Hand-over after the visit to the contract packer, for the design office

They pack wrapped bakery goods and run and repair their own lines. They want a four-axis delta picking robot that hangs from a frame over two belts, lifts a pack, turns it and sets it in a tray. Other packers have asked for the same, and we expect to sell 300 a year.

What it must do:
- Carry 3 kg, gripper included, over a working circle of 1,200 mm, with at least 180 mm of lift over the whole circle.
- Make 60 picks a minute with 400 mm between pick and place, two shifts a day.
- Set packs down within 1 mm, and turn them up to a full turn either way.
- Take grippers to ISO 9409-1-31.5-4-M5.

Where it goes:
- At most 100 kg, because their hoist and frame allow no more.
- No more than 200 mm above the mounting plane, where a duct runs.
- The fixed body stays inside the 1,200 mm circle, so that robots can hang side by side.
- 230 V three-phase, 3.4 kW connected. Our standard control cabinet stands beside the line.
- Dry hall, 5 to 40 °C, no wash-down, but the duct drips.

What they complained about:
- Cables that flex with every pick fail first on their present machines.
- Trays jam every week. After a light knock the robot should be working again within ten minutes, without special tools.
- Wearing parts must be cheap and changed at the line by their own fitters.
- The arms must not drop when the drives lose power, and a fitter must be able to move them by hand with the drives off.

Price: about €24,000 without the cabinet, so it may cost us €11,000 to make.

We machine, weld, fold sheet, bond and assemble in-house. Castings, forgings, mouldings, extrusions, composites, gears, heat treatment, coatings and electronics come from suppliers we know.

## Design

**What a pick asks of the shoulders**

Sixty picks a minute leave about 0.35 s for each 400 mm stroke, with the rest for gripping. That means 4 × 0.4 / 0.35² = 13 m/s². The moving mass is 3 kg of payload, and by estimate 1.1 kg of platform and 1.7 kg for half the forearms and tool shaft: 5.8 kg. With its weight it pulls 5.8 × √(13² + 9.8²) = 94 N. If one arm takes twice that at 350 mm, it needs 66 N m. The motor's own rotor adds ½ × 1.5 × 0.035² × 31² = 0.88 kg m², or 33 N m at 37 rad/s². The upper arm itself, 2.6 kg by estimate, adds some 10 N m. So I need about 110 N m a shoulder.

A 1 kW servo gives 4.77 × 31 × 0.95 = 140 N m through a 31:1 reducer, and 420 N m at peak. The reducer is rated at 260 and 480 N m, and its crossed roller bearing carries the arm.

The price decides the reducer type. Strain-wave gears have almost no backlash but cost more. A planetary unit with 3 arcmin moves the elbow 0.3 mm, and low at the rim the platform moves further than that.

**Where the fourth motor sits**

On the platform, the tool motor and its reducer would add 2.95 kg to a 3 kg payload, and their cables would flex with every pick. I stand them on the base and turn the tool through a telescopic shaft with a universal joint at each end. No cable runs along an arm.

The motor ends 181 mm above the mounting plane. It has no brake, because gravity doesn't turn an upright axis.

**Arms that reach the rim**

Shoulders 190 mm from the centre, 350 mm upper arms, 850 mm forearms and platform balls at 70 mm reach the whole rim. The worst point is the far side, 900 mm down, where a shoulder stands at 103.2° of its 104°. The shaft limits the top at the centre to 693 mm. Between 693 and 900 mm the full circle is free: 207 mm of lift.

Each drive lies along its own shoulder axis, so the three form a pinwheel about 1,050 mm across. Upright motors would need a bevel stage in each drive, which the price doesn't allow.

**One casting for three shoulders**

The base is one A356 sand casting, which sets all three shoulder axes in one machined piece. A weldment would need many plates and stress relief before the same machining. Iron with the same walls would add about 26 kg to a casting of some 15.5 kg and break the 100 kg limit. Seat walls are 12 mm and the wall that carries each reducer is 20 mm. The walls have draft, and milled faces have 3 mm of stock. Each seat's arched bottom lies far from its riser and needs chills.

**Elbows that let go**

Closed rod ends would pass a knock on to the forearms. Instead, open cups sit on 16 mm balls, and springs pull each pair of forearms together. A spring gives 15 + 3.5 × 21.8 = 91 N, and two at each end hold a cup with about 180 N, of which some 130 N still press it on when the forearms lean 45° sideways. A rod carries 140 / 0.35 / 2 = 200 N at rated torque, when it pulls square to the upper arm. That force lies across the cup's opening and doesn't pull the cup straight off, but an emergency stop at peak torque has to be tested. In a collision the cups come off, and a fitter puts them back.

The cups have moulded acetal liners that run dry, and a screw from behind pushes a worn one out. The ball studs are hardened 420 steel. The forearms are carbon tubes, 19 × 16 mm and 97 g; aluminium of that size would weigh 169 g. The upper arms are 70 mm carbon tubes bonded to machined 6061 ends, with dowels to clock them.

**A shaft that grows and turns**

Two carbon rods come from above and two from below, and a collar on each pair slides on the other pair in acetal bushes. The shaft works from 653 to 1,066 mm between its joints, and is solid at 638 and 1,086 mm. Its two yokes lie in one plane, so the joints' speed errors cancel.

At 45° the tool's peak of 36 N m puts about 36 / (0.044 × cos 45°) = 1.2 kN on each pivot bush. The shaft's stiffness is estimated at 260 N m/rad, so the flange lags 12 / 260 rad = 2.6° at rated torque, and not at rest. A pack is set down at rest, but whether the shaft has stopped swinging by then has to be worked out, and stiffer rods fitted if not.

**Stops and brakes**

The brakes hold 10 × 31 = 310 N m a shoulder, against at most (2 × 5.8 + 2.6) × 9.8 × 0.35 = 49 N m from the weights. If one button released all three together, the fitter would have to support the whole platform, and it could strike him if it slipped. So a selector under the base picks one arm, and the button beside it, held down, opens that arm's brake alone, on 24 V from the cabinet. He has one arm to hold and not three. If he lets it go, the platform still swings down on the other two, furthest from near the rim, so a plate round button and selector tells him to hold that arm first. The plate gives the arms' numbers, but the arms themselves bear none yet. Each upper arm must be marked with its own before release, or he may hold the wrong one.

A rubber bumper on a hollow mild steel pin stops each arm just above 47° up. The pin should bear a stall at 420 N m and bend at an estimated 530 N m or more, which spares the casting. That is above the reducer's 480 N m, so the reducer must be checked after a crash. Before release its maker must confirm that it bears such a blow, or the pin must be made to bend below 480 N m. When all three arms rise together, the shaft is the stop.

**Cables and drips**

Two sockets on the lid take the cabinet's leads: one for power, one for encoders. Inside, cables pass through a 40 mm window into each seat and over the reducer to the motor. A small board feeds brakes and lamp. Foam gaskets seal lid and hatch. The ABS covers are moulded, 900 a year, and stay open at hump and vents for the motors' air. Drips would fall into a bare hump, so it runs on as a hood, 25 mm over the base's top. A rubber sill, 6 mm high and glued across the mouth, stops water that runs along that top. Some 36 cm² stay open over the sill, as much as the vents have.

**Building and mending it**

Lamp, button, selector, plate and board go onto the base first, then the three drives from behind, the stop pins and bumpers. The harness and lid follow, and the tool drive from above. Then come the upper arms, shaft, platform, forearms and springs, and last the hatch, sills and covers. Bonded links cure on gauges.

At the line, a fitter changes liners, springs and bumper pins with hand tools. The shaft's bushes are slit, and come off with the rods in place. The hatch opens over the board.

**Check against the brief**

- Payload 3 kg at 60 picks a minute: to be tested. Torque has room by the sum above, 110 N m of 140, but shoulders turn faster near the rim, and the sum must be done there too. Two shifts a day aren't shown: the life of reducers, bearings and joints has to be worked out.
- Working circle 1,200 mm, lift 180 mm: met, 207 mm over the whole circle.
- Within 1 mm: to be tested. Reducer backlash alone gives 0.3 mm at an elbow; what all three make of it at the platform has to be worked out first, and finer reducers taken if it is too much.
- Full turn either way: met, ±360°.
- Gripper interface: met, four M5 on a 31.5 mm circle round a 20 mm H7 recess. The drawing asks for H7 in the pin hole too, since a plain drilled hole wouldn't place the gripper's pin.
- Mass 100 kg: met by estimate. I expect about 85 kg. To be weighed.
- Height above the mounting plane: met for the robot, 181 mm of 200. The plugs and bends of the cabinet's leads aren't in the model, and must be laid out under the duct.
- Fixed body inside 1,200 mm: met, about 1,050 mm.
- Supply: 230 V met; 3.4 kW not shown yet, and only possible under a cap. The motors' rated outputs alone make 3 × 1,000 + 400 = 3,400 W, and losses and the 24 V supply come on top. So the controller caps what the four drives together draw from the mains at 3.1 kW. The 24 V supply takes about 240 / 0.88 = 270 W at its full 10 A, which makes 3.37 kW. Those 30 W of room rest on an assumed efficiency, so the cabinet's whole draw has to be measured, and the cap lowered if need be. The pick rate has to be tested under that cap.
- Drips, and 5 to 40 °C: both to be tested. Lid and hatch are sealed. A drip that just misses a hood's front edge lands 25 − 8 = 17 mm ahead of the sill, and water stands at most some 4 mm deep on a flat top before it runs off, against the sill's 6 mm. Beside a hood, water can land on the sill's end, 1 mm under the hood's edge, and may creep in, so the test must wet the sides too. The motors' heat under the covers has to be measured with hood and sill in place.
- Flexing cables: met for the robot itself, which has none on the arms. A gripper's air hose would still flex, and wind up as the tool turns; the platform has threads for its clips, but a rotary joint isn't in the model yet and must be added.
- Back at work in ten minutes: to be tested. It holds for light knocks only; a full-speed crash into a bumper or the shaft's end does damage.
- Arms held without power, and moved by hand with the drives off: met while the cabinet gives 24 V for the release, one arm at a time, but not safely before each arm bears its number.
- Wearing parts changed at the line: met for liners, springs and the shaft's slide bushes; their life is to be tested and their price isn't costed. The universal joints' bushes are pressed in and need a bench, so we sell the cross as a spare with its bushes in, which a fitter swaps by its four pivot screws.
- Cost €11,000: not costed. Planetary reducers, in-line drives and the single casting serve it.

design.py (build123d, millimetres) builds the pieces and their assembly, and ends with product, the parts list, where each made piece names the folder of its shop programs. Its other words: bodies: what moves as one, the first standing still; joins: how the copies of a body hold; joints: a tree, each at 0 in the pose drawn; stops: copies that meet at the end of a range; loops: pins that close a linkage; couples: gears, screws, belts and cables; springs: their two ends; cables: drawn only; order: each copy with the way it comes from, and how far; show: about six seconds of the product at work; stands: false if it is held, hung or bolted down; mounted: what a wall, door or bench holds; yearly: how many are made in a year; spec: the ratings, loads, sizes and flows of such a product; drives: what moves each axis; tools: tool points with their payload; tolerances: datums, sizes and fits that matter, by piece. Part 1 of 4:

FILE: design.py
"""Four-axis delta picking robot: three arm drives and a tool drive on one cast base that hangs from a frame."""
import functools
import math

from build123d import *


# ---------------------------------------------------------------- axes
SECTORS = (0, 120, 240)  # in each sector x runs out along the arm, y along its drive, z up from the shoulder
SIDES = (-1, 1)
SHOULDER_R, UPPER_ARM, FOREARM, PLATFORM_R, BALL_SPAN = 190, 350, 850, 70, 110
BALL_DROP = 40  # elbow balls under the tube's centre line
UPPER_CROSS_Z, LOWER_CROSS_UP = 10, 50
SHAFT_TURN = 11
# The controller keeps the platform in a room 1200 across, where the balls tilt 45 degrees at most: at its rim it runs from 650 to 900 under the shoulders,
# and its floor falls at 45 degrees toward the middle, so that no arm comes near to lying straight.
# It keeps the tool shaft at 653 to 1066 between the crosses, or -2 to 61 degrees with all three arms alike; it is solid at 638 and 1086.
# Toward those ends and the bumpers it holds the speed to what the brakes alone can stop, and it jogs and masters slowly, at rated torque at most
SHOULDER_RANGE = (-47, 104)
SHOULDER_MIDDLE = 35  # an arm has its whole range while the other two stand here
ARM_RISE = math.degrees(math.asin(BALL_DROP / UPPER_ARM))
BALL_X = math.sqrt(UPPER_ARM**2 - BALL_DROP**2)
FOREARM_LEAN = math.degrees(math.asin((SHOULDER_R + UPPER_ARM - PLATFORM_R) / FOREARM))
PLATFORM_Z = -FOREARM * math.cos(math.radians(FOREARM_LEAN))
SHAFT = UPPER_CROSS_Z - PLATFORM_Z - LOWER_CROSS_UP

# ---------------------------------------------------------------- base
DRUM_R, DRUM_BOTTOM, BASE_TOP, PAD_TOP = 160, 21, 103, 108
BASE_WALL, DRAFT, STOCK, CAST_BLEND, TUNNEL_BLEND, ROOT_BLEND = 12, 2, 3, 5, 6, 2.5
CAST_BREAK = 1  # chamfer where a milled face meets the cast skin, wider than that skin strays
SEAT_FRONT, SEAT_REAR, SEAT_DRAFT = 42, 160, 1.2
SEAT_FRONT_HALF, SEAT_FRONT_BOTTOM, SEAT_HALF, SEAT_BOTTOM = 85, -94, 96, -103
SEAT_ARCH, SEAT_CORNER, SEAT_BLEND = 175, 30, 3
PAD_X, PAD_REAR = (154, 272), 101
MOUNT_SCREW, MOUNT_HOLES = 12, ((180, 82), (245, 82))  # M12 into the frame
RELIEF_FOOT, RELIEF_HEAD, RELIEF_TOP, RELIEF_R = 107, 119, 73, 10
GUSSET_X, GUSSET_END, GUSSET_Z, GUSSET_FOOT = 76, 110, -17, -47
WELL_D = 156
WELL_TOP, DECK, FLOOR, LEDGE = 40, 50, 31, 83  # levels inside the drum
ROOM_FLAT, ROOM_R, ROOM_BLEND, BAY_R, WEB = 97, 148, 6, 88, 72
TOWER_D, TOWER_BORE, TOWER_SPOT, TOWER_ROOF, TOWER_TOP = 100, 80, 74, 84, 96
FLANGE_SEAT, TUNNEL_FLOOR, TUNNEL_TOP = 62, 65, 82  # the reducer's flange bears in a pocket in the back of the front wall
REDUCER_FLANGE, REDUCER_CORNERS, POCKET_PLAY = 140, 178, 3
WINDOW_Y, WINDOW_Z, WINDOW_SIZE = 94, 61, 40  # cable way into each seat; the motor's plugs pass it
TONGUE_W, TONGUE_L, TONGUE_H = 18, 15, 8
BAY_ANGLE = 60
LAMP_R, LAMP_ANGLE, LAMP_HOLE = 124, 308, 22.5
BUTTON_R, BUTTON_ANGLE, BUTTON_HOLE = 118, 180, 19.5
SELECTOR_R, SELECTOR_ANGLE, SELECTOR_L = 110, 193.5, 34  # picks the one arm whose brake the button opens
RELEASE_PLATE, RELEASE_PLATE_AT, RELEASE_PLATE_HOLE = (75, 34, 1), (35.5, 103), 23  # round button and selector, placed in the second sector
PANEL_TOP, PANEL_SPOT = 28, 36  # the floor is spot-faced for the nuts of lamp, button and selector
BOARD_R, BOARD_Z, BOARD_SIZE, BOARD_HOLES, BOARD_T, BOSS_D = 113, 41, (42, 58), (32, 46), 1.6, 9
BOARD_PLUGS = {"control": (-14, 0), "brake 1": (15, 0), "brake 2": (15, 11), "brake 3": (15, -11), "button": (0, 23), "lamp": (0, -23)}
LAMP_L, BUTTON_L, LUG_T = 24, 30, 0.8
EARTH_R, EARTH_ANGLE, EARTH_Z, EARTH_BOSS_D = 72, 0, 57, 12
EARTH_WASHER = (10, 5.3, 0.6)  # DIN 6798 A 5.3
EAR_THREAD, LID_THREAD, BOARD_THREAD, EARTH_THREAD = 10, 9, 7, 10  # depths
BUMPER_Z, BUMPER_L, BUMPER_D, BUMPER_TIP, BUMPER_MOUTH, BUMPER_LIP = 87, 28, 28, 25, 15, 1.5
POST_D, POST_BORE, POST_BLEND, POST_FOOT_D, POST_FOOT, POST_PLAY = 18, 13, 2, 28, 6, 0.1  # the steel post in a bumper; its foot is sunk in the seat
POST_SCREW, POST_PITCH, POST_TAIL, POST_KEY, POST_BOSS_D, POST_BOSS_L = 20, 1.5, 18, 10, 28, 10  # its tail is screwed into a boss behind the seat's wall
POST_THREAD, POST_HOLE = POST_TAIL + 2.5, POST_TAIL + 5  # depths
MARK_D, MARK_DEPTH, MARK_R = 3, 1.5, 76  # zero marks
GAUGE_D, GAUGE_DEPTH, GAUGE_ANGLE = 6, 12, 40  # to master a shoulder, its neck is raised against a 6 x 60 pin in the seat, which it meets at this angle

# ---------------------------------------------------------------- lid and sockets
LID_D, LID_T = 316, 3
LID_HOLE, LID_SCREW_R, LID_SCREWS = 102, 153, 9  # the lid lifts off over the tool drive
GASKET_T, GASKET_GAP, GROMMET_LIP, GROMMET_HUG = 1.5, 1, 2, 1  # the foam as cut and as squeezed
LID_Z = BASE_TOP + GASKET_GAP
LID_TOP = LID_Z + LID_T
HATCH_R, HATCH_SIZE, HATCH_OPENING, HATCH_HOLES, HATCH_T, CLINCH_HOLE = 108, (78, 84), (56, 66), (67, 36), 1.5, 4.2  # over the board
POWER_SOCKET = (44.5, 51, 39.7, ((15, 15), (9, 9), (3, 2)))  # MIL-DTL-5015 shell 28: barrel, flange, pitch of its screws, circles of pins
SIGNAL_SOCKET = (35, 41.5, 31.8, ((11, 12), (5.5, 6), (0, 1)))  # shell 22, which takes no power plug
SOCKET_SPOTS, SOCKET_H, SOCKET_FLANGE_T, SOCKET_TAIL, SOCKET_PLAY = ((92, 332), (110, 292)), 16, 4, 12, 0.5  # radius and angle, over the far bay
GLAND_R, GLAND_ANGLE, GLAND_THREAD, GLAND_D, GLAND_H, GLAND_TAIL, GLAND_NUT = 82, 248, 40, 48, 14, 12, 46  # split, so that the tool motor's plugs pass its hole
GLAND_LEADS = ((-5, 5), (5, 4))  # place and diameter of its two cables

# ---------------------------------------------------------------- drive cover
COVER_END, COVER_WALL = 461, 3
COVER_TAPER, COVER_RISE, COVER_FALL = 5.3, 2.3, 1  # sides, bottom and top close in toward the end, degrees
SHOULDER_Z, HUMP_FOOT, HUMP_FOOT_Z, HUMP_HALF, HUMP_TOP = 83, 73, 101, 50, 144
NOSE_Y, NOSE_SLOPE = 390, 39
NOSE_SIDE_R, NOSE_BOTTOM_R = 15, 42
SILL = (160, 8, 6)  # on the seat's rear edge, against water that runs along the base's top
HOOD_Y, HOOD_FOOT = 135, BASE_TOP + SILL[2] + 1  # the hump runs on over the sill as a hood, and ends clear of the frame's feet
EAR_X, EAR_Z, EAR_T, COVER_HOLE = 88, 96, 4, 4.8
VENTS, VENT_PITCH, VENT_W, VENT_Y, VENT_D, VENT_REACH = 16, 6, 3, 352, 96, 25
SCALLOP_W, SCALLOP_Z, SCALLOP_END, SCALLOP_DRAFT = 20, -99.5, 330, 1
TONGUE_SCREW_Y = SEAT_REAR + 8

# ---------------------------------------------------------------- arm drive, along the sector's y; a round is (diameter, from, to)
NOSE_D, NOSE_Z, REDUCER_PCD, REDUCER_SINK, REDUCER_SINK_D, OUTPUT_D = 138, SEAT_FRONT - 2, 162, 9, 15, 90
NOSE_HOLES_PCD, NOSE_HOLE_D, NOSE_HOLE_DEPTH = 118, 7, 5
NOSE_RING_D, NOSE_RING_L, OUTPUT_GROOVES, OUTPUT_GROOVE = 108, 4, (29, 33), 1
ARM_RATIOS = (5, 6.2)  # output stage and input stage, 31 in all
REDUCER_BODY_D, FLANGE_BACK, ADAPTER_Z, MOTOR_FACE = 120, FLANGE_SEAT + 14, 180, 205
SEAL_D, SEAL_W, SEAL_LIP, OUTPUT_BEARING = 102, 6, 0.8, (116, 48, 68)  # the seal's lip is drawn into the shaft
RING_GEAR, OUTPUT_CARRIER, FIRST_CARRIER, PLANET_W, TOOTH_PLAY = (104, 68, 144), (98, 68, 78), (96, 110, 120), (30, 20), 0.3
INPUT_HUB, INPUT_ROOM, ARM_CLAMP_Y, ARM_CLAMP_Z, ARM_LUG = (44, 142, 196), (104, 154, 198), 16, 189, 5
OUTPUT_PILOT_L, OUTPUT_THREAD, DOWEL_REACH, MOTOR_THREAD, ACCESS_D = 6, 21, 8, 18, 11
OUTPUT_HOLLOW = (54, 32, OUTPUT_CARRIER[2] - 4)

# ---------------------------------------------------------------- arm motor, from its face
MOTOR_FRAME, MOTOR_CORNERS, MOTOR_PILOT, MOTOR_PILOT_L, MOTOR_PCD, MOTOR_SHAFT, MOTOR_SHAFT_L = 130, 166, 110, 6, 145, 22, 55
MOTOR_FLANGE, MOTOR_BODY, MOTOR_LENGTH, MOTOR_BODY_CORNERS, MOTOR_GROOVE, ENCODER_CAP_D = 12, 150, 184, 148, 22, 90
FRONT_BEARING, FRONT_JOURNAL, REAR_BEARING, REAR_JOURNAL = (52, 2, 17), 25, (40, 92, 104), 17  # 6205 and 6203
STATOR, WINDING_D, WINDING_L, ROTOR_D, AIR_GAP = (118, 32, 77), 106, 12, 70, 0.5
BRAKE, BRAKE_DISC, BRAKE_HUB_D, ENCODER, ENCODER_SHAFT = (100, 108, 142), (84, 112, 116), 30, (46, 150, 172), 9
POWER_PLUG_Y, ENCODER_PLUG_Y, PLUG_Z, PLUG_TURN = 300, 372, 92, 35
POWER_PLUG, ENCODER_PLUG, POWER_NOSE, ENCODER_NOSE, PLUG_RING, PLUG_THREAD = 23, 17, 40, 24, 22, 8  # M23 and M17

# ---------------------------------------------------------------- upper arm, along its tube from the shoulder
HUB_D, HUB_W, HUB_BORE, HUB_PCD, HUB_SCREWS, HUB_SINK_D = 100, 52, 38, 70, 6, 17.5
HUB_SINK, HUB_DOWEL_R, HUB_DOWEL, HUB_VENT = 34, 33, 6, 4.5
HUB_FLAT_END, HUB_BLEND, HUB_CHAMFER, HEAD_CHAMFER = 62, (14, 56), 1.5, 2
HUB_DOWEL_DEPTH = 10
SCREW_ANGLES, GLUE_ANGLES, SCREW_SUNK = (60, 180, 300), (0, 120, 240), 0.4
ARM_D, TUBE_D, TUBE_BORE, COLLAR_D = 79, 70, 64, 81
NECK_END, TUBE_START, SLEEVE_END = 95, 129, 146
ELBOW_SLEEVE_START, TUBE_END, HEAD_START, HEAD_END = 278, 294, 309, 359
BAND_D = 78
SPIGOT_L, ARM_BORE, HUB_HOLLOW, HUB_DEEP_D, HUB_DEEP, HEAD_FLOOR = 28, 58, 92, 40, 52, 5
SLEEVE_SCREWS_X, GLUE_HOLE_X, ELBOW_SCREW_X, GLUE_HOLE = (105, 121), 113, 302, 3.5
TUBE_DOWEL, TUBE_DOWEL_L, TUBE_DOWEL_AT, NOTCH_PLAY = 4, 6, 3, 0.03  # a dowel in each spigot clocks the tube by a notch in its end, under the sleeve
LUG_W, LUG_BOTTOM, LUG_START, CHANNEL_W, CHANNEL_DEPTH, LUG_BLEND, LUG_CONE = 60, -50, 322, 18, 4, 11, 18
LEAD_IN, PRESS = 0.5, 0.02  # chamfer on the mouths of seats
EDGE_BREAK = 0.4  # chamfer on the cut edges that a hand or a cable meets
BOND = 0.1  # glue gap on the diameter
GAUGE_R = (ARM_D + GAUGE_D) / 2 / math.sin(math.radians(GAUGE_ANGLE - ARM_RISE))

# ---------------------------------------------------------------- forearm, from the ball's centre
BALL_D, STUD_NECK, STUD_HEX, STUD_HEX_L, STUD_BLEND = 16, 8, 15, 8, 1.5
STUD_PILOT, STUD_PILOT_L, STUD_PLAY, STUD_SCREW, STUD_TAIL = 10.5, 5, 0.01, 10, 22  # the pilot places the ball and takes its side load off the thread
STUD_BORE_L, STUD_THREAD = STUD_PILOT_L + 1.5, STUD_TAIL + 2.5  # depths
BALL_FLAT, PILOT_BLEND, RELIEF_BLEND, THREAD_RELIEF = 4, 0.4, 1, (1.1, 2.5)  # the relief's depth and length suit a pitch of 1.5
BALL_TOP = math.sqrt(BALL_D**2 - BALL_FLAT**2) / 2
STUD_REACH = (BALL_SPAN - LUG_W) / 2
CUP_D, HOLDER_D, HOLDER_L, ROD_D = 34, 25, 78, 19
ROD_BORE, ROD_START, SOCKET_FLOOR, HOLDER_CORE, HOLDER_CORE_END = 16, 46, 45, 12, 40  # the spring pins pass through the tube, and set the forearm's length and clocking
RELIEF_START, RELIEF_END = 18, 36
LINER_D, LINER_L, LINER_BEVEL, LINER_LIP = 21, 10, 4, 1
LINER_PLAY, LINER_BAND, LINER_POLE = 0.02, 45, 0.3  # the ball bears only beyond this angle from the cup's pole, so that the springs centre it
LINER_ROOM = 0.1  # play at the ball's equator as moulded; pressing the liner in takes 0.04 of it
BARB, BARB_GROOVE_AT, BARB_GROOVE_W, BARB_GROOVE_DEPTH = 0.35, 1.5, 2.5, 0.5  # the liners snap into a groove
PIN_AT, PIN_D, PIN_L = 55, 7.5, 34
PIN_THREAD, PIN_PLAY, ROLLER_BORE = 10, 0.04, 7.6
ROLLER_D, ROLLER_W, ROLLER_GROOVE, GROOVE_W = 13, 4.2, 9.8, 2
SPRING_WIRE, SPRING_D, SPRING_BODY = 1.8, 12, 68
ROLLER_X = (HOLDER_D + PIN_L) / 4

# ---------------------------------------------------------------- tool drive, up from the shoulders
TOOL_BODY_D, TOOL_ADAPTER, TOOL_ADAPTER_Z, TOOL_MOTOR_Z, TOOL_MOTOR_TOP, TOOL_FRAME = 74, 76, 153, 174, 286, 68
TOOL_PILOT, TOOL_PCD, TOOL_SHAFT, TOOL_SHOULDER_Z, TOOL_RATIO = 52, 62, 16, 82, 10
TOOL_MOTOR_PILOT, TOOL_MOTOR_PCD, TOOL_MOTOR_SHAFT, TOOL_MOTOR_FLANGE = 50, 70, 14, 8
TOOL_ADAPTER_CORNERS, TOOL_MOTOR_CORNERS, TOOL_GROOVE, TOOL_SEAM = 100, 90, 14, 21
TOOL_NOTCHES, TOOL_NOTCH, TOOL_CAP_NOTCH, TOOL_CAP_NOTCH_Z = (17, 22), (2.5, 3), 4, 15  # on the flange's front edge, and in the corners of the encoder's cap
TOOL_CAP_SCREW, TOOL_CAP_HEAD = (-18, -31), (4, 2.5)  # four heads on the encoder's cap: the place of one, diameter and height
TOOL_PILOT_L, TOOL_THREADS, TOOL_JOURNAL, TOOL_SHAFT_THREAD, TOOL_MOTOR_PILOT_L, TOOL_MOTOR_SHAFT_L = 4, 14, 20, 15, 3, 30
TOOL_BEARING, TOOL_RING_GEAR, TOOL_CARRIER, TOOL_PLANET_W = (42, TOWER_TOP, 120), (60, 120, 144), (54, 120.1, 127), 14
TOOL_INPUT_HUB, TOOL_INPUT_ROOM, TOOL_CLAMP_Y, TOOL_CLAMP_Z, TOOL_LUG = (30, 142, 169), (36, TOOL_ADAPTER_Z, 170), 10.5, 163, 3
TOOL_STATOR, TOOL_ROOM, TOOL_ROTOR, TOOL_ENCODER = (54, 20, 72), (54, 14, 78), (30, 24, 68), (38, 88, 104)  # from the motor's face
TOOL_FRONT_JOURNAL, TOOL_REAR_JOURNAL, TOOL_ENCODER_SHAFT = 15, 12, 8
TOOL_POWER_Z, TOOL_ENCODER_Z, PLUG_H, PLUG_SCREW_DEPTH = 247, 274, 9, 8
FLAT_PLUG_SIZES, POWER_PLUG_HOLES, ENCODER_PLUG_HOLES = ((36, 33), (29, 13)), (28, 21), (21, 0)
PLUG_HOOD, PLUG_BOSS, PLUG_RECESS = (22, 27, 2), (8, 2), (5.5, 2)
CLAMP_D, CLAMP_SLIT, CLAMP_SCREW_Y, CLAMP_SEAT, KEY, KEY_L, KEYWAY = 44, 2, -14.5, 8, 5, 25, 10.3

# ---------------------------------------------------------------- universal joints and shaft, from a cross's centre
YOKE_IN, YOKE_OUT, YOKE_W, YOKE_FLOOR, YOKE_BASE = 26, 35, 18, 25, 35
YOKE_FLOOR_HALF, YOKE_BASE_HALF, YOKE_TIP = 14, 18, 3
YOKE_SINK, YOKE_SINK_D, YOKE_THREAD = 6, 11, 14
YOKE_DOWEL, YOKE_DOWEL_L, YOKE_DOWEL_R, YOKE_DOWEL_DEPTH, DOWEL_LEAD_IN = 5, 10, 13, 5.5, 0.3  # two dowels centre each yoke on its mate and carry the torque
RING_H, RING_BORE, RING_HOLE, RING_CHAMFER = 20, 34, 7.5, 0.8
PIVOT_HEAD, PIVOT_SINK_D, PIVOT_HEAD_H, PIVOT_THREAD, PIVOT_SOCKET = 14, 14.5, 2, 10, 4
PIVOT_D, PIVOT_BUSH_D, PIVOT_BUSH_L, PIVOT_FLANGE, PIVOT_WALL = 8, 10, 7.5, 15, 1  # flanged composite bush
PIVOT_PLAY, END_PLAY, SHOULDER_GAP = 0.02, 0.1, 0.2  # the bushes' flanges run on the ears; the screws' shoulders touch nothing
RING_AF = 2 * (YOKE_IN - PIVOT_WALL) - END_PLAY
PIVOT_SHOULDER = YOKE_IN + SHOULDER_GAP - YOKE_OUT  # from the face of the screw's head
ROD_HOLDER_D, ROD_HOLDER_END, SHAFT_ROD_D, SHAFT_ROD_R = 64, 60, 16, 18
ROD_HOLDER_H = ROD_HOLDER_END - YOKE_BASE
UPPER_RODS, LOWER_RODS, LOBE_BLEND = 90, 0, 7.5  # each pair of rods is turned so far from its yoke
COLLAR_H, LOBE_R, COLLAR_GAP, COLLAR_SCREW_Z, COLLAR_CHAMFER, HOLDER_CHAMFER = 35, 14, 30, 12, 2, 2.5
HOLDER_SEAM = (0.8, 0.5)  # round the upper holder: width, depth
ROD_SEAT, COLLAR_SEAT, SHAFT_ROD_BORE = 18, 30, 10
BUSH_D, BUSH_BORE, BUSH_SLIT, BUSH_SCREW, BUSH_SCREW_L, BUSH_POCKET_D = 22, 16.04, 6, 5, 5, 5.1
BUSH_FLOAT = 0.3  # the bore is this much longer toward the shaft's axis: it takes the torque closely and leaves the rods' pitch free
BUFFER_D, BUFFER_PROUD, BUFFER_HOLE, BUFFER_STEM = 9.5, 2, 5, 8  # on both faces of each collar
BUFFER_POCKET_D, BUFFER_POCKET = 11, 7.5  # a buffer has room to sink right in, so that a hard stop bears metal on metal
SHAFT_ROD_L = round(SHAFT - 2 * ROD_HOLDER_END - COLLAR_GAP - COLLAR_H + ROD_SEAT + COLLAR_SEAT)
COLLAR_AT = ROD_HOLDER_END - ROD_SEAT + SHAFT_ROD_L - COLLAR_SEAT  # the collar's inner face, from the cross that it is fixed to

# ---------------------------------------------------------------- platform, from the plane of its balls
BAR, BAR_PAD_W, BAR_PAD, SPOKE_W, SPOKE_TOP, SPOKE_HOLE, SPOKE_HOLE_X = 18, 24, 1.5, 32, 3, 16, 52
PLATE_R, PLATE_BOSS_D, PLATE_BOTTOM, PLATE_BLEND, HOSE_HOLE_ANGLE = 42, 68, -16, 6, 40
SPINDLE_BEARING, BEARING_RACES = (25, 52, 20.6), (33, 44)  # 3205, whose two rows bear 30 apart
BEARING_FLOOR, RING_SHOULDER, OUTER_SHOULDER = -13, 31, 46
BEARING_TOP = BEARING_FLOOR + SPINDLE_BEARING[2]
CAP_D, CAP_T, CAP_PCD, CAP_SCREWS, CAP_PLAY = 72, 4, 60, 6, 0.5
CAP_RECESS = BEARING_TOP - 0.3  # under the bearing's top, so that the cap clamps the outer ring
CAP_THREAD, HOSE_THREAD = 9.5, 8
SPINDLE_HEAD_D, SPINDLE_HEAD_Z, SPINDLE_END = 42, 8.5, -15.5
DRIVE_PIN, DRIVE_PIN_R, DRIVE_PIN_L, DRIVE_PIN_SEAT, DRIVE_PIN_HOLE = 4, 8.5, 10, 5.5, 5
FLANGE_D, FLANGE_FACE, FLANGE_T, FLANGE_STEP_D, FLANGE_STEP = 70, -28, 8, 54, -17
TOOL_CIRCLE, TOOL_RECESS, TOOL_RECESS_DEPTH, TOOL_PIN = 31.5, 20, 4.5, 5  # ISO 9409-1-31.5-4-M5
FLANGE_SINK, FLANGE_SINK_D, TOOL_THREAD, TOOL_PIN_DEPTH = 8, 11, 6.5, 6.5
TOOL_GAUGE_D, TOOL_GAUGE_R, TOOL_GAUGE_DEPTH = 4, 30, 6  # to master the tool axis, a pin goes through the flange into the platform, with the flange square to the base

PITCH = {2.5: 0.45, 3: 0.5, 4: 0.7, 5: 0.8, 6: 1, 8: 1.25, 10: 1.5, 12: 1.75}
CLEAR = {3: 3.4, 4: 4.5, 5: 5.5, 6: 6.6, 8: 9, 10: 11}  # ISO 273, medium
CAP_HEAD = {3: (5.5, 2.5), 4: (7, 3), 5: (8.5, 4), 6: (10, 5), 8: (13, 6), 10: (16, 8)}  # ISO 4762: head, key
BUTTON_HEAD = {2.5: 4.7, 3: 5.7, 4: 7.6, 6: 10.5}  # ISO 7380
UP = (Align.CENTER, Align.CENTER, Align.MIN)
DOWN = (Align.CENTER, Align.CENTER, Align.MAX)


def tan(degrees):
    return math.tan(math.radians(degrees))


def polar(radius, degrees):
    return radius * math.cos(math.radians(degrees)), radius * math.sin(math.radians(degrees))


def across(y, x=0):
    """The upright plane at y, with x across and z up."""
    return Plane.XZ.offset(-y).shift_origin((x, y, 0))


def outline(points, plane=Plane.XZ):
    """A closed polygon; on XZ it is the half section (r, z) of a turned piece."""
    with BuildSketch(plane) as sketch:
        with BuildLine():
            Polyline(*points, close=True)
        make_face()
    return sketch.sketch


def steps(*levels):
    """The half section of a stepped round from its (diameter, from, to) levels."""
    return outline([(0, levels[0][1]), *((d / 2, z) for d, *ends in levels for z in ends), (0, levels[-1][2])])


def drill_depth(d, thread):
    return thread + 2.5 * PITCH[d]


def drilled(d, depth):
    """A blind hole down from z = 0, with the drill's point."""
    with BuildPart() as hole:
        revolve(outline([(0, 1), (d / 2, 1), (d / 2, -depth), (0, -depth - d / 2 * tan(31))]), Axis.Z)
    return hole.part


def tapped(d, thread):
    """A blind tapped hole down from z = 0."""
    with BuildPart() as hole:
        add(drilled(round(d - PITCH[d] + 0.01, 1), drill_depth(d, thread)))
        with Locations((0, 0, 1)):
            Cylinder(d / 2, thread + 1, align=DOWN)
    return hole.part


def countersunk(d, depth, sunk=0.0):
    """A clearance hole for an ISO 10642 screw whose head lies that far under z = 0."""
    head, hole = 1.12 * d + sunk, CLEAR[d] / 2
    with BuildPart() as sink:
        revolve(outline([(0, 1), (head + 1, 1), (hole, hole - head), (hole, -depth), (0, -depth)]), Axis.Z)
    return sink.part


def lead_in(d, size=LEAD_IN):
    """The chamfer on the mouth of a hole that goes down from z = 0."""
    with BuildPart() as mouth:
        Cone(d / 2 - 0.2, d / 2 + size, size + 0.2, align=DOWN)
    return mouth.part


def stud_hole():
    """Down from a ball stud's seat at z = 0 to the middle of its lug: the pilot's bore, the thread and the tap drill."""
    with BuildPart() as hole:
        revolve(steps((STUD_SCREW - PITCH[STUD_SCREW], -LUG_W / 2, -STUD_THREAD), (STUD_SCREW, -STUD_THREAD, -STUD_BORE_L), (STUD_PILOT, -STUD_BORE_L, 0)), Axis.Z)
        add(lead_in(STUD_PILOT))
    return hole.part


def yoke_dowel_holes(fit=PRESS):
    """The two dowel holes of a yoke's joint, down from z = 0; fit is how much wider they are than the dowels."""
    with BuildPart() as holes:
        with PolarLocations(YOKE_DOWEL_R, 2):
            Cylinder((YOKE_DOWEL + fit) / 2, YOKE_DOWEL_DEPTH, align=DOWN)
            add(lead_in(YOKE_DOWEL, DOWEL_LEAD_IN))
    return holes.part


def barb_groove(d):
    """The groove for a barb, inside the mouth of a hole that goes down from z = 0."""
    with BuildPart() as groove:
        with Locations((0, 0, -BARB_GROOVE_AT)):
            Cylinder(d / 2 + BARB_GROOVE_DEPTH, BARB_GROOVE_W, align=DOWN)
    return groove.part


def round_x(x, radius, angles):
    """Places on a cylinder about X, looking outward; the angle runs from +y toward +z."""
    return [Rot(a - 90, 0, 0) * Pos(x, 0, radius) for a in angles]


def round_z(z, radius, angles):
    """Places on a cylinder about Z, looking outward."""
    return [Rot(0, 0, a) * Pos(radius, 0, z) * Rot(0, 90, 0) for a in angles]


def corners(pcd):
    return [polar(pcd / 2, a) for a in (45, 135, 225, 315)]


# ================================================================ base, lid and covers
SEAT_FACE = Location(across(SEAT_FRONT, SHOULDER_R))
BUMPER_HOLE, SEAT_MARK, GAUGE_HOLE = SEAT_FACE * Pos(0, BUMPER_Z, -POST_FOOT), SEAT_FACE * Pos(-MARK_R, 0), SEAT_FACE * Pos(GAUGE_R, 0)
MOUNTS = [Pos(x, y, PAD_TOP) for x, y in MOUNT_HOLES]
TONGUE_Z = SCALLOP_Z + COVER_WALL
TONGUE_HOLE = Pos(SHOULDER_R, TONGUE_SCREW_Y, TONGUE_Z) * Rot(180, 0, 0)
EARTH_BOSS = Rot(0, 0, EARTH_ANGLE) * Pos(EARTH_R, 0, EARTH_Z)
PANEL_HOLES = ((polar(LAMP_R, LAMP_ANGLE), LAMP_HOLE), (polar(BUTTON_R, BUTTON_ANGLE), BUTTON_HOLE), (polar(SELECTOR_R, SELECTOR_ANGLE), BUTTON_HOLE))


def pad_plan():
    with BuildSketch() as pad:
        with Locations((PAD_X[0], SEAT_FRONT)):
            Rectangle(PAD_X[1] - PAD_X[0], PAD_REAR - SEAT_FRONT, align=Align.MIN)
    return pad.sketch


def seat_section(y, inset=0, top=BASE_TOP):
    """The seat across its drive at y: upright sides on an arched bottom."""
    share = (y - SEAT_FRONT) / (SEAT_REAR - SEAT_FRONT)
    half = SEAT_FRONT_HALF + share * (SEAT_HALF - SEAT_FRONT_HALF) - inset
    bottom = SEAT_FRONT_BOTTOM + share * (SEAT_BOTTOM - SEAT_FRONT_BOTTOM) + inset
    arch = SEAT_ARCH - inset
    heel = bottom + arch - math.sqrt(arch**2 - half**2)
    low, high = half + heel * tan(SEAT_DRAFT), half + top * tan(SEAT_DRAFT)
    with BuildSketch(across(y, SHOULDER_R)) as section:
        with BuildLine():
            Polyline((low, heel), (high, top), (-high, top), (-low, heel))
            ThreePointArc((-low, heel), (0, bottom), (low, heel))
        make_face()
        fillet(section.vertices().group_by(Axis.Y)[0], SEAT_CORNER - inset)
        if inset:
            fillet(section.vertices().group_by(Axis.Y)[-1], TUNNEL_BLEND)
    return section.sketch


@functools.cache
def seat_tunnel():
    """The room in a seat for the reducer, with the cable window to the drum."""
    with BuildPart() as tunnel:
        loft([seat_section(y, BASE_WALL, TUNNEL_TOP) for y in (TUNNEL_FLOOR, SEAT_REAR)])
        fillet(tunnel.edges().group_by(Axis.Y)[0], ROOT_BLEND)
        with BuildSketch(Plane.YZ.offset(ROOM_FLAT - 8)):
            with Locations((WINDOW_Y, WINDOW_Z)):
                RectangleRounded(WINDOW_SIZE, WINDOW_SIZE, 8)
        extrude(amount=40)
        with Locations(Location(across(TUNNEL_FLOOR, SHOULDER_R)) * Pos(0, BUMPER_Z)):  # boss for the bumper's post
            Cone(POST_BOSS_D / 2 - 1, POST_BOSS_D / 2, POST_BOSS_L, align=DOWN, mode=Mode.SUBTRACT)
    return tunnel.part


def flange_pocket():
    with BuildSketch(across(FLANGE_SEAT, SHOULDER_R)) as pocket:
        Rectangle(REDUCER_FLANGE + POCKET_PLAY, REDUCER_FLANGE + POCKET_PLAY)
        Circle((REDUCER_CORNERS + POCKET_PLAY) / 2, mode=Mode.INTERSECT)
        fillet(pocket.vertices(), 11)
    return pocket.sketch


def room_plan(level):
    """The plan of the drum's inside at the top, at the ledges or at the deck."""
    with BuildSketch() as plan:
        Circle(ROOM_R - (BASE_TOP - level) * tan(DRAFT))
        flat = ROOM_FLAT + 2 - (BASE_TOP - level) * tan(DRAFT)
        with PolarLocations(0, 3):
            with Locations((flat, 28 if level == BASE_TOP else -ROOM_R)):
                Rectangle(ROOM_R, 2 * ROOM_R, align=Align.MIN, mode=Mode.SUBTRACT)
            if level == DECK:
                Rectangle(ROOM_FLAT + 2, WEB, align=(Align.MIN, Align.CENTER), mode=Mode.SUBTRACT)
        if level == DECK:
            Circle(BAY_R, mode=Mode.SUBTRACT)
        fillet([v for v in plan.vertices() if abs(v.Y) > 1e-3], ROOM_BLEND - (BASE_TOP - level) * tan(DRAFT))
    return Pos(0, 0, level) * plan.sketch


def board_holes():
    return [Rot(0, 0, BAY_ANGLE) * Pos(BOARD_R + i * BOARD_HOLES[0] / 2, j * BOARD_HOLES[1] / 2, BOARD_Z) for i in (-1, 1) for j in (-1, 1)]


@functools.cache
def base_body(stock=0.0):
    """The base's outside as it is cast, with that much stock on the faces that are milled; without stock, their edges are broken."""
    top = BASE_TOP + stock
    with BuildPart() as relief:  # room for a hub
        with BuildSketch(across(SEAT_FRONT)) as section:
            Polygon((RELIEF_FOOT, DRUM_BOTTOM), (RELIEF_FOOT, GUSSET_Z), (SHOULDER_R, GUSSET_Z), (SHOULDER_R, RELIEF_TOP), (RELIEF_HEAD, RELIEF_TOP), align=None)
            fillet(section.vertices().group_by(Axis.Y)[-1].sort_by(Axis.X)[0], RELIEF_R)
        extrude(amount=DRUM_R + SEAT_FRONT)
    with BuildPart() as seat:
        loft([seat_section(y, top=top) for y in (SEAT_FRONT, SEAT_REAR)])
        fillet(seat.faces().sort_by(Axis.Y)[0].edges().sort_by(Axis.Z)[:-1], SEAT_BLEND)
        if not stock:
            chamfer(seat.edges().group_by(Axis.Z)[-1], CAST_BREAK)
        extrude(Pos(0, 0, PAD_TOP + stock) * pad_plan(), TUNNEL_TOP - PAD_TOP)
        if not stock:
            chamfer(seat.edges().group_by(Axis.Z)[-1], CAST_BREAK)
    with BuildPart() as gusset:  # ties a seat's inner side to the drum
        with BuildSketch(across(SEAT_FRONT)):
            Polygon((GUSSET_X, DRUM_BOTTOM), (GUSSET_END, GUSSET_FOOT), (GUSSET_END, DRUM_BOTTOM), align=None)
        extrude(amount=SEAT_FRONT - SEAT_REAR)
    with BuildPart() as body:
        with Locations((0, 0, top)):
            Cone(DRUM_R - (BASE_TOP - GUSSET_FOOT) * tan(SEAT_DRAFT), DRUM_R + stock * tan(SEAT_DRAFT), top - GUSSET_FOOT, align=DOWN)
        if not stock:
            chamfer(body.edges().group_by(Axis.Z)[-1], CAST_BREAK)
        with BuildPart(mode=Mode.INTERSECT):
            with Locations((0, 0, DRUM_BOTTOM)):
                Cylinder(DRUM_R + 5, BASE_TOP, align=UP)
            with PolarLocations(0, 3):
                add(gusset.part)
        with PolarLocations(0, 3):
            add(relief.part, mode=Mode.SUBTRACT)
            add(seat.part)
        with BuildSketch(Plane.XZ) as well:
            Polygon((0, DRUM_BOTTOM), (WELL_D / 2, DRUM_BOTTOM), (WELL_D / 2 - 1, WELL_TOP), (TOWER_BORE / 2 + 1, WELL_TOP), (TOWER_BORE / 2 - 1, TOWER_ROOF - STOCK), (0, TOWER_ROOF - STOCK), align=None)
            fillet(well.vertices().group_by(Axis.Y)[1], CAST_BLEND)
        revolve(axis=Axis.Z, mode=Mode.SUBTRACT)
    return body.part


@functools.cache
def base_room(stock=0.0):
    """The room in the drum for sockets, cables and board."""
    with BuildPart() as bays:
        extrude(room_plan(DECK), FLOOR - DECK, dir=(0, 0, 1), taper=DRAFT)
        fillet(bays.edges().group_by(Axis.Z)[0], ROOT_BLEND)
    with BuildPart() as room:
        extrude(room_plan(BASE_TOP), LEDGE - BASE_TOP, dir=(0, 0, 1), taper=DRAFT)
        extrude(room_plan(BASE_TOP), stock + 1, dir=(0, 0, 1), taper=-DRAFT)
        extrude(room_plan(LEDGE), DECK - LEDGE, dir=(0, 0, 1), taper=DRAFT)
        add(bays.part)
        with BuildSketch(Plane.XZ) as tower:
            Polygon((0, DECK - 1), (TOWER_D / 2 + 9, DECK - 1), (TOWER_D / 2 + 9, DECK), (TOWER_D / 2 + 1, DECK), (TOWER_D / 2 - 1, TOWER_TOP + stock), (0, TOWER_TOP + stock), align=None)
            fillet(tower.vertices().group_by(Axis.Y)[1].sort_by(Axis.X)[0], CAST_BLEND)
        revolve(axis=Axis.Z, mode=Mode.SUBTRACT)
        with Locations(*[Pos(0, 0, stock) * place for place in board_holes()]):
            Cone(BOSS_D / 2 + 1, BOSS_D / 2, BOARD_Z - FLOOR + stock, align=DOWN, mode=Mode.SUBTRACT)
        with Locations(Pos(0, 0, stock) * EARTH_BOSS):
            Cone(EARTH_BOSS_D / 2 + 1, EARTH_BOSS_D / 2, EARTH_Z - DECK + stock, align=DOWN, mode=Mode.SUBTRACT)
    return room.part


def ear_places(y):
    return [Location(Plane((SHOULDER_R + s * EAR_X, y, EAR_Z), z_dir=(0, 1, 0))) for s in SIDES]


def seat_tongue():
    """Takes the screw under the cover."""
    with BuildPart() as tongue:
        with Locations((SHOULDER_R, SEAT_REAR - BASE_WALL, TONGUE_Z)):
            Box(TONGUE_W, TONGUE_L + BASE_WALL, TONGUE_H, align=(Align.CENTER, Align.MIN, Align.MIN))
        fillet(tongue.edges().filter_by(Axis.Y), 1.5)
    return tongue.part


@functools.cache
def make_base():
    with BuildPart() as cuts:  # what is cored and cut in one seat
        add(seat_tunnel())
        extrude(flange_pocket(), TUNNEL_FLOOR - FLANGE_SEAT + 1, dir=(0, 1, 0))
        with Locations(SEAT_FACE):
            Cylinder(NOSE_D / 2, FLANGE_SEAT - SEAT_FRONT, align=DOWN)
            with Locations(*corners(REDUCER_PCD)):
                Cylinder(CLEAR[8] / 2, FLANGE_SEAT - SEAT_FRONT, align=DOWN)
                Cylinder(REDUCER_SINK_D / 2, REDUCER_SINK, align=DOWN)
                add(lead_in(REDUCER_SINK_D, EDGE_BREAK))
        with Locations(BUMPER_HOLE):
            Cylinder(POST_FOOT_D / 2, POST_FOOT, align=UP)
            Cylinder(POST_SCREW / 2, POST_THREAD, align=DOWN)
            Cylinder((POST_SCREW - POST_PITCH) / 2, POST_HOLE, align=DOWN)
        with Locations(GAUGE_HOLE):
            add(drilled(GAUGE_D, GAUGE_DEPTH))
        with Locations(SEAT_MARK):
            add(drilled(MARK_D, MARK_DEPTH))
        with Locations(SEAT_FACE, Pos(0, FLANGE_SEAT - SEAT_FRONT, 0) * SEAT_FACE * Rot(180, 0, 0)):
            add(lead_in(NOSE_D))
        with Locations(*ear_places(SEAT_REAR)):
            add(tapped(4, EAR_THREAD))
        with Locations(*MOUNTS):
            Cylinder(MOUNT_SCREW / 2, PAD_TOP - TUNNEL_TOP, align=DOWN)
            add(lead_in(MOUNT_SCREW))
    with BuildPart() as base:
        add(base_body())
        add(base_room(), mode=Mode.SUBTRACT)
        tower, rim = (level[0] for level in base.faces().filter_by(Plane.XY).group_by(Axis.Z)[-3:-1])
        chamfer([*tower.edges(), *rim.inner_wires().edges()], CAST_BREAK)
        with PolarLocations(0, 3):
            add(cuts.part, mode=Mode.SUBTRACT)
            add(seat_tongue())
            with Locations(TONGUE_HOLE):
                Cylinder(2, TONGUE_H, align=DOWN, mode=Mode.SUBTRACT)
        with Locations((0, 0, TOWER_TOP)):  # seat of the tool reducer
            Hole(TOOL_PILOT / 2, TOWER_TOP - TOWER_ROOF)
            add(lead_in(TOOL_PILOT), mode=Mode.SUBTRACT)
            with Locations(*corners(TOOL_PCD)):
                Hole(CLEAR[5] / 2, TOWER_TOP - TOWER_ROOF)
        with Locations((0, 0, TOWER_ROOF)):
            Cylinder(TOWER_SPOT / 2, STOCK, align=DOWN, mode=Mode.SUBTRACT)
        for centre, d in PANEL_HOLES:
            with Locations((*centre, FLOOR)):
                Cylinder(d / 2, FLOOR - DRUM_BOTTOM, align=DOWN, mode=Mode.SUBTRACT)
                Cylinder(PANEL_SPOT / 2, FLOOR - PANEL_TOP, align=DOWN, mode=Mode.SUBTRACT)
        with Locations((0, 0, BASE_TOP)):
            with Locations(*LID_SCREW_PLACES):
                add(tapped(3, LID_THREAD), mode=Mode.SUBTRACT)
        with Locations(*board_holes()):
            add(tapped(3, BOARD_THREAD), mode=Mode.SUBTRACT)
        with Locations(EARTH_BOSS):
            add(tapped(5, EARTH_THREAD), mode=Mode.SUBTRACT)
    return base.part


def lesser(a, b, blend):
    """The lesser of two heights, blended where they cross."""
    return (a + b - math.hypot(a - b, blend)) / 2


def cover_section(y, wall):
    """The cover across its drive at y, that far under its skin: arched bottom, sides, shoulders and hump."""
    run, left = y - SEAT_REAR, COVER_END - wall - y

    def closing(radius):
        return radius - wall - math.sqrt(max((radius - wall) ** 2 - max(radius - wall - left, 0) ** 2, 0))

    half = SEAT_HALF - run * tan(COVER_TAPER) - wall - closing(NOSE_SIDE_R)
    bottom = SEAT_BOTTOM + run * tan(COVER_RISE) + wall + closing(NOSE_BOTTOM_R)
    roof = HUMP_TOP - run * tan(COVER_FALL)
    top = lesser(roof - wall, roof - (y - NOSE_Y) * tan(NOSE_SLOPE) - 1.3 * wall, 12) - 0.6 * closing(NOSE_SIDE_R)
    foot_z = lesser(HUMP_FOOT_Z - 0.03 * run - 0.7 * wall, top - 3, 5)
    shoulder_z = lesser(SHOULDER_Z - 0.01 * run - 0.5 * wall, foot_z - 3, 4)
    foot = half - (foot_z - shoulder_z) * (SEAT_HALF - HUMP_FOOT) / (HUMP_FOOT_Z - SHOULDER_Z)
    crown = foot - (top - foot_z) * ((HUMP_FOOT - HUMP_HALF) / (HUMP_TOP - HUMP_FOOT_Z) - 0.001 * run)
    arch, corner = SEAT_ARCH - wall - 0.2 * run, SEAT_CORNER - wall - 0.03 * run - 0.5 * closing(NOSE_SIDE_R)
    lean = tan(SEAT_DRAFT)
    side = [Vector(0, top), Vector(crown, top), Vector(foot, foot_z), Vector(half + shoulder_z * lean, shoulder_z), Vector(half, 0)]
    centre_x = half - corner + (bottom + corner + 10) * lean
    centre = Vector(centre_x, bottom + arch - math.sqrt((arch - corner) ** 2 - centre_x**2))
    down = (centre - Vector(0, bottom + arch)).normalized()
    with BuildLine() as flank:
        start = None
        for before, point, after, reach in zip(side, side[1:], side[2:], (9, 9, 8)):
            a, b = (point + (end - point).normalized() * lesser(reach, 0.45 * (end - point).length, 0.5) for end in (before, after))
            if start:
                Line(start, a)
            else:
                crest = a
            Bezier(a, point, b)
            start = b
        Line(start, centre + Vector(corner, 0))
        RadiusArc(centre + Vector(corner, 0), centre + down * corner, corner)
    heel = centre + down * corner
    with BuildSketch(across(y)) as section:
        with BuildLine():
            add(flank.line)
            mirror(flank.line, Plane.YZ)
            Line(crest, (-crest.X, crest.Y))
            ThreePointArc(heel, (0, bottom), (-heel.X, heel.Y))
        make_face()
    return section.sketch


def scallop_section(y, wall):
    """The flat for the lower screw; beyond the screw it runs out with a draft."""
    with BuildSketch(across(y)) as section:
        with Locations((0, SCALLOP_Z + wall + max(y - SEAT_REAR - TONGUE_L, 0) * tan(SCALLOP_DRAFT))):
            Rectangle(SCALLOP_W + 2 * wall + 2 * (y - SEAT_REAR) * tan(SCALLOP_DRAFT), 20, align=(Align.CENTER, Align.MAX))
    return section.sketch


@functools.cache
def cover_body(wall):
    """The cover's skin, or with a wall the room inside it."""
    end, start = COVER_END - wall, HOOD_Y - wall
    nose = end - NOSE_BOTTOM_R + wall
    stations = [start + (nose - start) * (1 - (1 - k / 16) ** 1.35) for k in range(16)]
    stations += [nose + (end - nose) * math.sin(math.radians(a)) for a in (0, 10, 20, 30, 39, 48, 56, 64, 72, 80, 88)]
    with BuildPart() as body:
        loft([cover_section(y, wall) for y in stations])
        loft([scallop_section(y, wall) for y in (start - 1, SEAT_REAR + TONGUE_L, SCALLOP_END)], ruled=True, mode=Mode.SUBTRACT)
    return body.part


def cover_mouth():
    """All that lies behind the cover's rim, up to the foot of its hood."""
    with BuildPart() as mouth:
        with BuildSketch(Plane.YZ):
            Polygon((SEAT_REAR, -200), (SEAT_REAR, HOOD_FOOT), (100, HOOD_FOOT), (100, -200), align=None)
        extrude(amount=160, both=True)
    return mouth.part


def cover_vents():
    with BuildSketch(Plane.XY.offset(SEAT_BOTTOM)) as vents:
        for k in range(VENTS):
            x = (k - (VENTS - 1) / 2) * VENT_PITCH
            with Locations((x, VENT_Y)):
                SlotOverall(math.sqrt(VENT_D**2 - 4 * x * x), VENT_W, rotation=90)
    return vents.sketch


def cover_ears():
    with BuildSketch(across(SEAT_REAR)) as ears:
        Polygon(*[(s * (SEAT_HALF + z * tan(SEAT_DRAFT) - 0.6), z) for s, z in ((-1, BASE_TOP), (-1, SHOULDER_Z - 4), (1, SHOULDER_Z - 4), (1, BASE_TOP))], align=None)
        fillet(ears.vertices().group_by(Axis.Y)[-1], 2)
    return ears.sketch


@functools.cache
def make_drive_cover():
    with BuildPart() as cover:
        add(cover_body(0))
        extrude(cover_ears(), -EAR_T)
        add(cover_body(COVER_WALL), mode=Mode.SUBTRACT)
        add(cover_mouth(), mode=Mode.SUBTRACT)
        extrude(cover_vents(), VENT_REACH, mode=Mode.SUBTRACT)
        with Locations(*[Pos(-SHOULDER_R, 0, 0) * place for place in ear_places(SEAT_REAR)]):
            Hole(COVER_HOLE / 2, EAR_T + 0.5)
        with Locations((0, TONGUE_SCREW_Y, TONGUE_Z)):
            Hole(COVER_HOLE / 2, COVER_WALL + 1)
    return cover.part


def make_cover_sill():
    """Its back is flush with the seat's rear face, where the cover butts against it."""
    with BuildPart() as sill:
        Box(*SILL, align=(Align.CENTER, Align.MAX, Align.MIN))
    return sill.part


def relieved_thread(d, shoulder, tip):
    """The (radius, z) of a tail's thread, from the relief under its shoulder down to its tip."""
    depth, length = THREAD_RELIEF
    return [(d / 2 - depth, shoulder), (d / 2 - depth, shoulder - length), (d / 2, shoulder - length - depth), (d / 2, tip + depth), (d / 2 - depth, tip)]


def post_section():
    """The post's (radius, z) from its tip to the end of its tail; z = 0 is the seat's face."""
    foot, body, tip = (POST_FOOT_D - POST_PLAY) / 2, POST_D / 2, BUMPER_L - BUMPER_LIP
    return [(body - LEAD_IN, tip), (body, tip - LEAD_IN), (body, 0), (foot, 0), (foot, LEAD_IN - POST_FOOT), (foot - LEAD_IN, -POST_FOOT),
            *relieved_thread(POST_SCREW, -POST_FOOT, -POST_FOOT - POST_TAIL)]


def make_bumper_post():
    """The stop pin in a bumper. It bears a stalled drive; an arm at full speed bends it, at 530 to 680 N m over 5 degrees, and it is then renewed."""
    section = post_section()
    tip, end = section[0][1], section[-1][1]
    with BuildPart() as post:
        with BuildSketch(Plane.XZ) as half:
            Polygon(*section, (POST_KEY / 2, end), (POST_KEY / 2, -POST_BLEND), (POST_BORE / 2, -POST_BLEND), (POST_BORE / 2, tip), align=None)
            fillet(half.vertices().sort_by_distance((*section[2], 0))[0], POST_BLEND)
            fillet([half.vertices().sort_by_distance((*corner, 0))[0] for corner in section[6:8]], RELIEF_BLEND)
        revolve(axis=Axis.Z)
        extrude(key_socket(end, POST_KEY), -end, mode=Mode.SUBTRACT)
    return post.part


def bumper_hollow():
    with BuildPart() as hollow:
        revolve(steps((POST_D + BOND, 0, BUMPER_L - BUMPER_LIP), (BUMPER_MOUTH, BUMPER_L - BUMPER_LIP, BUMPER_L)), Axis.Z)
        Cone((POST_D + BOND) / 2 + POST_BLEND, (POST_D + BOND) / 2, POST_BLEND, align=UP)
    return hollow.part

def make_bumper():
    with BuildPart() as bumper:
        Cone(BUMPER_D / 2, BUMPER_TIP / 2, BUMPER_L, align=UP)
        fillet(bumper.edges().group_by(Axis.Z)[-1], 2.5)
        add(bumper_hollow(), mode=Mode.SUBTRACT)
    return bumper.part


SOCKET_SIZES = (POWER_SOCKET, SIGNAL_SOCKET)
SOCKET_PLACES = [Rot(0, 0, angle) * Pos(radius, 0, 0) for radius, angle in SOCKET_SPOTS]
GLAND_PLACE = Rot(0, 0, GLAND_ANGLE) * Pos(GLAND_R, 0, 0)
HATCH_PLACE = Rot(0, 0, BAY_ANGLE) * Pos(HATCH_R, 0, 0)
LID_SCREW_PLACES = PolarLocations(LID_SCREW_R, LID_SCREWS).local_locations
HATCH_SCREW_PLACES = GridLocations(*HATCH_HOLES, 2, 2).local_locations


def socket_holes(sizes):
    return GridLocations(sizes[2], sizes[2], 2, 2).local_locations


SOCKET_SCREW_PLACES = [place * hole for place, sizes in zip(SOCKET_PLACES, SOCKET_SIZES) for hole in socket_holes(sizes)]


def lid_plan():
    with BuildSketch() as plan:
        Circle(LID_D / 2)
        Circle(LID_HOLE / 2, mode=Mode.SUBTRACT)
        with Locations(HATCH_PLACE):
            RectangleRounded(*HATCH_OPENING, 6, mode=Mode.SUBTRACT)
        for place, d in zip((*SOCKET_PLACES, GLAND_PLACE), (POWER_SOCKET[0], SIGNAL_SOCKET[0], GLAND_THREAD)):
            with Locations(place):
                Circle((d + SOCKET_PLAY) / 2, mode=Mode.SUBTRACT)
    return plan.sketch


def make_lid():
    with BuildPart() as lid:
        extrude(lid_plan(), LID_T)
        chamfer(lid.faces().filter_by(Plane.XY).edges(), EDGE_BREAK)
        with Locations((0, 0, LID_T)):
            with Locations(*LID_SCREW_PLACES):
                add(countersunk(3, LID_T), mode=Mode.SUBTRACT)
            with Locations(*SOCKET_SCREW_PLACES):
                Hole(CLEAR[3] / 2)
            with Locations(*[HATCH_PLACE * place for place in HATCH_SCREW_PLACES]):
                Hole(CLINCH_HOLE / 2)
    return lid.part


def lid_gasket_plan():
    with BuildSketch() as plan:
        Circle(LID_D / 2)
        Circle(ROOM_R, mode=Mode.SUBTRACT)
        with Locations(*LID_SCREW_PLACES):
            Circle(CLEAR[3] / 2, mode=Mode.SUBTRACT)
    return plan.sketch


def hatch_plan():
    with BuildSketch() as plan:
        RectangleRounded(*HATCH_SIZE, 10)
        with Locations(*HATCH_SCREW_PLACES):
            Circle(CLEAR[3] / 2, mode=Mode.SUBTRACT)
    return plan.sketch


def hatch_gasket_plan():
    with BuildSketch() as plan:
        add(hatch_plan())
        RectangleRounded(*HATCH_OPENING, 6, mode=Mode.SUBTRACT)
    return plan.sketch


def flat_piece(plan, thickness):
    with BuildPart() as piece:
        extrude(plan, thickness)
    return piece.part


def make_lid_gasket():
    return flat_piece(lid_gasket_plan(), GASKET_T)


def make_hatch():  # lifts straight up between the frame's feet
    return flat_piece(hatch_plan(), HATCH_T)


def make_hatch_gasket():
    return flat_piece(hatch_gasket_plan(), GASKET_T)


def make_brake_board():
    with BuildPart() as board:
        with BuildSketch():
            RectangleRounded(*BOARD_SIZE, 3)
            with GridLocations(*BOARD_HOLES, 2, 2):
                Circle(1.6, mode=Mode.SUBTRACT)
        extrude(amount=BOARD_T)
    return board.part


# ================================================================ upper arm
def hub_plan():
    with BuildSketch(Plane.XZ) as plan:
        Circle(HUB_D / 2)
        Rectangle(NECK_END, ARM_D + 2, align=(Align.MIN, Align.CENTER))
        fillet([v for v in plan.vertices() if 0 < v.X < HUB_D / 2 - 1], 25)
    return plan.sketch


def hub_turned():
    """The hub's (x, radius) as the lathe leaves it, from the spigot's end."""
    spigot, seat = (TUBE_BORE - BOND) / 2, (TUBE_D - BOND / 2) / 2
    return [(TUBE_START + SPIGOT_L, spigot - 1), (TUBE_START + SPIGOT_L - 1, spigot), (TUBE_START, spigot), (TUBE_START, seat - 0.5), (TUBE_START - 0.5, seat), (NECK_END, seat),
            (NECK_END, ARM_D / 2 - EDGE_BREAK), (NECK_END - EDGE_BREAK, ARM_D / 2), (HUB_BLEND[1], ARM_D / 2), (HUB_BLEND[0], 57)]


HUB_MARK = Rot(0, ARM_RISE, 0) * Pos(-HUB_D / 2, HUB_W / 2 - 8, 0) * Rot(0, -90, 0)
HUB_CLOCK, HEAD_CLOCK = (round_x(x, (TUBE_BORE - BOND) / 2, (0,))[0] for x in (TUBE_START + TUBE_DOWEL_AT, TUBE_END - TUBE_DOWEL_AT - HEAD_START))


def sleeve_screws(radius, start=0):
    return [place for x in SLEEVE_SCREWS_X for place in round_x(x - start, radius, SCREW_ANGLES)]


def make_shoulder_hub():
    end = TUBE_START + SPIGOT_L
    with BuildPart() as hub:
        extrude(hub_plan(), HUB_W / 2, both=True)
        chamfer([e for e in hub.edges() if abs(e.center().Y) > HUB_W / 2 - 0.01 and e.center().X < NECK_END - 1], HUB_CHAMFER)
        with BuildSketch():  # the flats run out into the round neck
            Polygon((HUB_FLAT_END, -HUB_W / 2), (NECK_END, -ARM_D / 2 - 1), (end, -ARM_D / 2 - 1), (end, ARM_D / 2 + 1), (NECK_END, ARM_D / 2 + 1), (HUB_FLAT_END, HUB_W / 2), align=None)
        extrude(amount=ARM_D / 2 + 1, both=True)
        hollow = [(HUB_DEEP, 0), (HUB_DEEP, HUB_DEEP_D / 2), (HUB_HOLLOW, HUB_DEEP_D / 2), (HUB_HOLLOW, ARM_BORE / 2), (end - EDGE_BREAK, ARM_BORE / 2), (end, ARM_BORE / 2 + EDGE_BREAK)]
        revolve(outline([*hollow, *hub_turned(), (-HUB_D, 57), (-HUB_D, 0)], Plane.XY), Axis.X, mode=Mode.INTERSECT)
        with Locations(across(-HUB_W / 2)):
            Hole(HUB_BORE / 2, HUB_W)
            add(lead_in(HUB_BORE, EDGE_BREAK), mode=Mode.SUBTRACT)
            with PolarLocations(HUB_PCD / 2, HUB_SCREWS, 30):
                CounterBoreHole(CLEAR[10] / 2, HUB_SINK_D / 2, HUB_SINK, HUB_W)
                add(lead_in(HUB_SINK_D, EDGE_BREAK), mode=Mode.SUBTRACT)
            with PolarLocations(HUB_DOWEL_R, 2):
                Hole(HUB_VENT / 2, HUB_W)
                add(lead_in(HUB_VENT, EDGE_BREAK), mode=Mode.SUBTRACT)
        with Locations(Plane((0, HUB_W / 2, 0), x_dir=(1, 0, 0), z_dir=(0, 1, 0))):
            add(lead_in(HUB_BORE), mode=Mode.SUBTRACT)
            with PolarLocations(HUB_PCD / 2, HUB_SCREWS, 30):
                add(lead_in(CLEAR[10], EDGE_BREAK), mode=Mode.SUBTRACT)
            with Locations((-HUB_DOWEL_R, 0)):
                add(lead_in(HUB_VENT, EDGE_BREAK), mode=Mode.SUBTRACT)
            with Locations((HUB_DOWEL_R, 0)):
                Hole((HUB_DOWEL - PRESS) / 2, HUB_DOWEL_DEPTH)
                add(lead_in(HUB_DOWEL), mode=Mode.SUBTRACT)
        with Locations(*sleeve_screws(TUBE_D / 2)):
            Hole(2, 9)
        with Locations(HUB_CLOCK):
            Hole((TUBE_DOWEL - PRESS) / 2, TUBE_DOWEL_L)
        with Locations(HUB_MARK):
            add(drilled(MARK_D, MARK_DEPTH), mode=Mode.SUBTRACT)
    return hub.part


def make_upper_arm_tube():
    """Along z; both notches are cut in one clamping."""
    length, width = TUBE_END - TUBE_START, TUBE_DOWEL + NOTCH_PLAY
    with BuildPart() as arm:
        add(tube(TUBE_D, TUBE_BORE, length))
        with BuildSketch(Plane.XZ):
            with Locations((0, 0), (0, length)):
                SlotCenterToCenter(2 * TUBE_DOWEL_AT + 1, width, rotation=90)
        extrude(amount=-TUBE_D, mode=Mode.SUBTRACT)
    return arm.part


def sleeve_section(length, band_d, band, lead):
    """A sleeve along X: a plain band from 0, then a raised collar over the tube."""
    bore = (TUBE_D + BOND) / 2
    return [(0, bore + 0.5), (0, band_d / 2), (band, band_d / 2), (band + (COLLAR_D - band_d) / 2, COLLAR_D / 2), (length - lead, COLLAR_D / 2), (length, COLLAR_D / 2 - lead),
            (length, bore + 0.5), (length - 0.5, bore), (0.5, bore)]


SHOULDER_SLEEVE = (SLEEVE_END - NECK_END, ARM_D, TUBE_START - NECK_END, 2)
ELBOW_SLEEVE = (HEAD_START - ELBOW_SLEEVE_START, BAND_D, HEAD_START - TUBE_END, 2)


def make_shoulder_sleeve():
    with BuildPart() as sleeve:
        revolve(outline(sleeve_section(*SHOULDER_SLEEVE), Plane.XY), Axis.X)
        with Locations(*sleeve_screws(ARM_D / 2, NECK_END)):
            add(countersunk(4, 8, SCREW_SUNK), mode=Mode.SUBTRACT)
        with Locations(*round_x(GLUE_HOLE_X - NECK_END, ARM_D / 2, GLUE_ANGLES)):
            Hole(GLUE_HOLE / 2, 8)
    return sleeve.part


def make_elbow_sleeve():
    with BuildPart() as sleeve:
        revolve(outline(sleeve_section(*ELBOW_SLEEVE), Plane.XY), Axis.X)
        with Locations(*round_x(HEAD_START - ELBOW_SCREW_X, BAND_D / 2, SCREW_ANGLES)):
            Hole(2, 8)
        with Locations(*round_x(HEAD_START - ELBOW_SCREW_X, BAND_D / 2, GLUE_ANGLES)):
            Hole(GLUE_HOLE / 2, 8)
    return sleeve.part
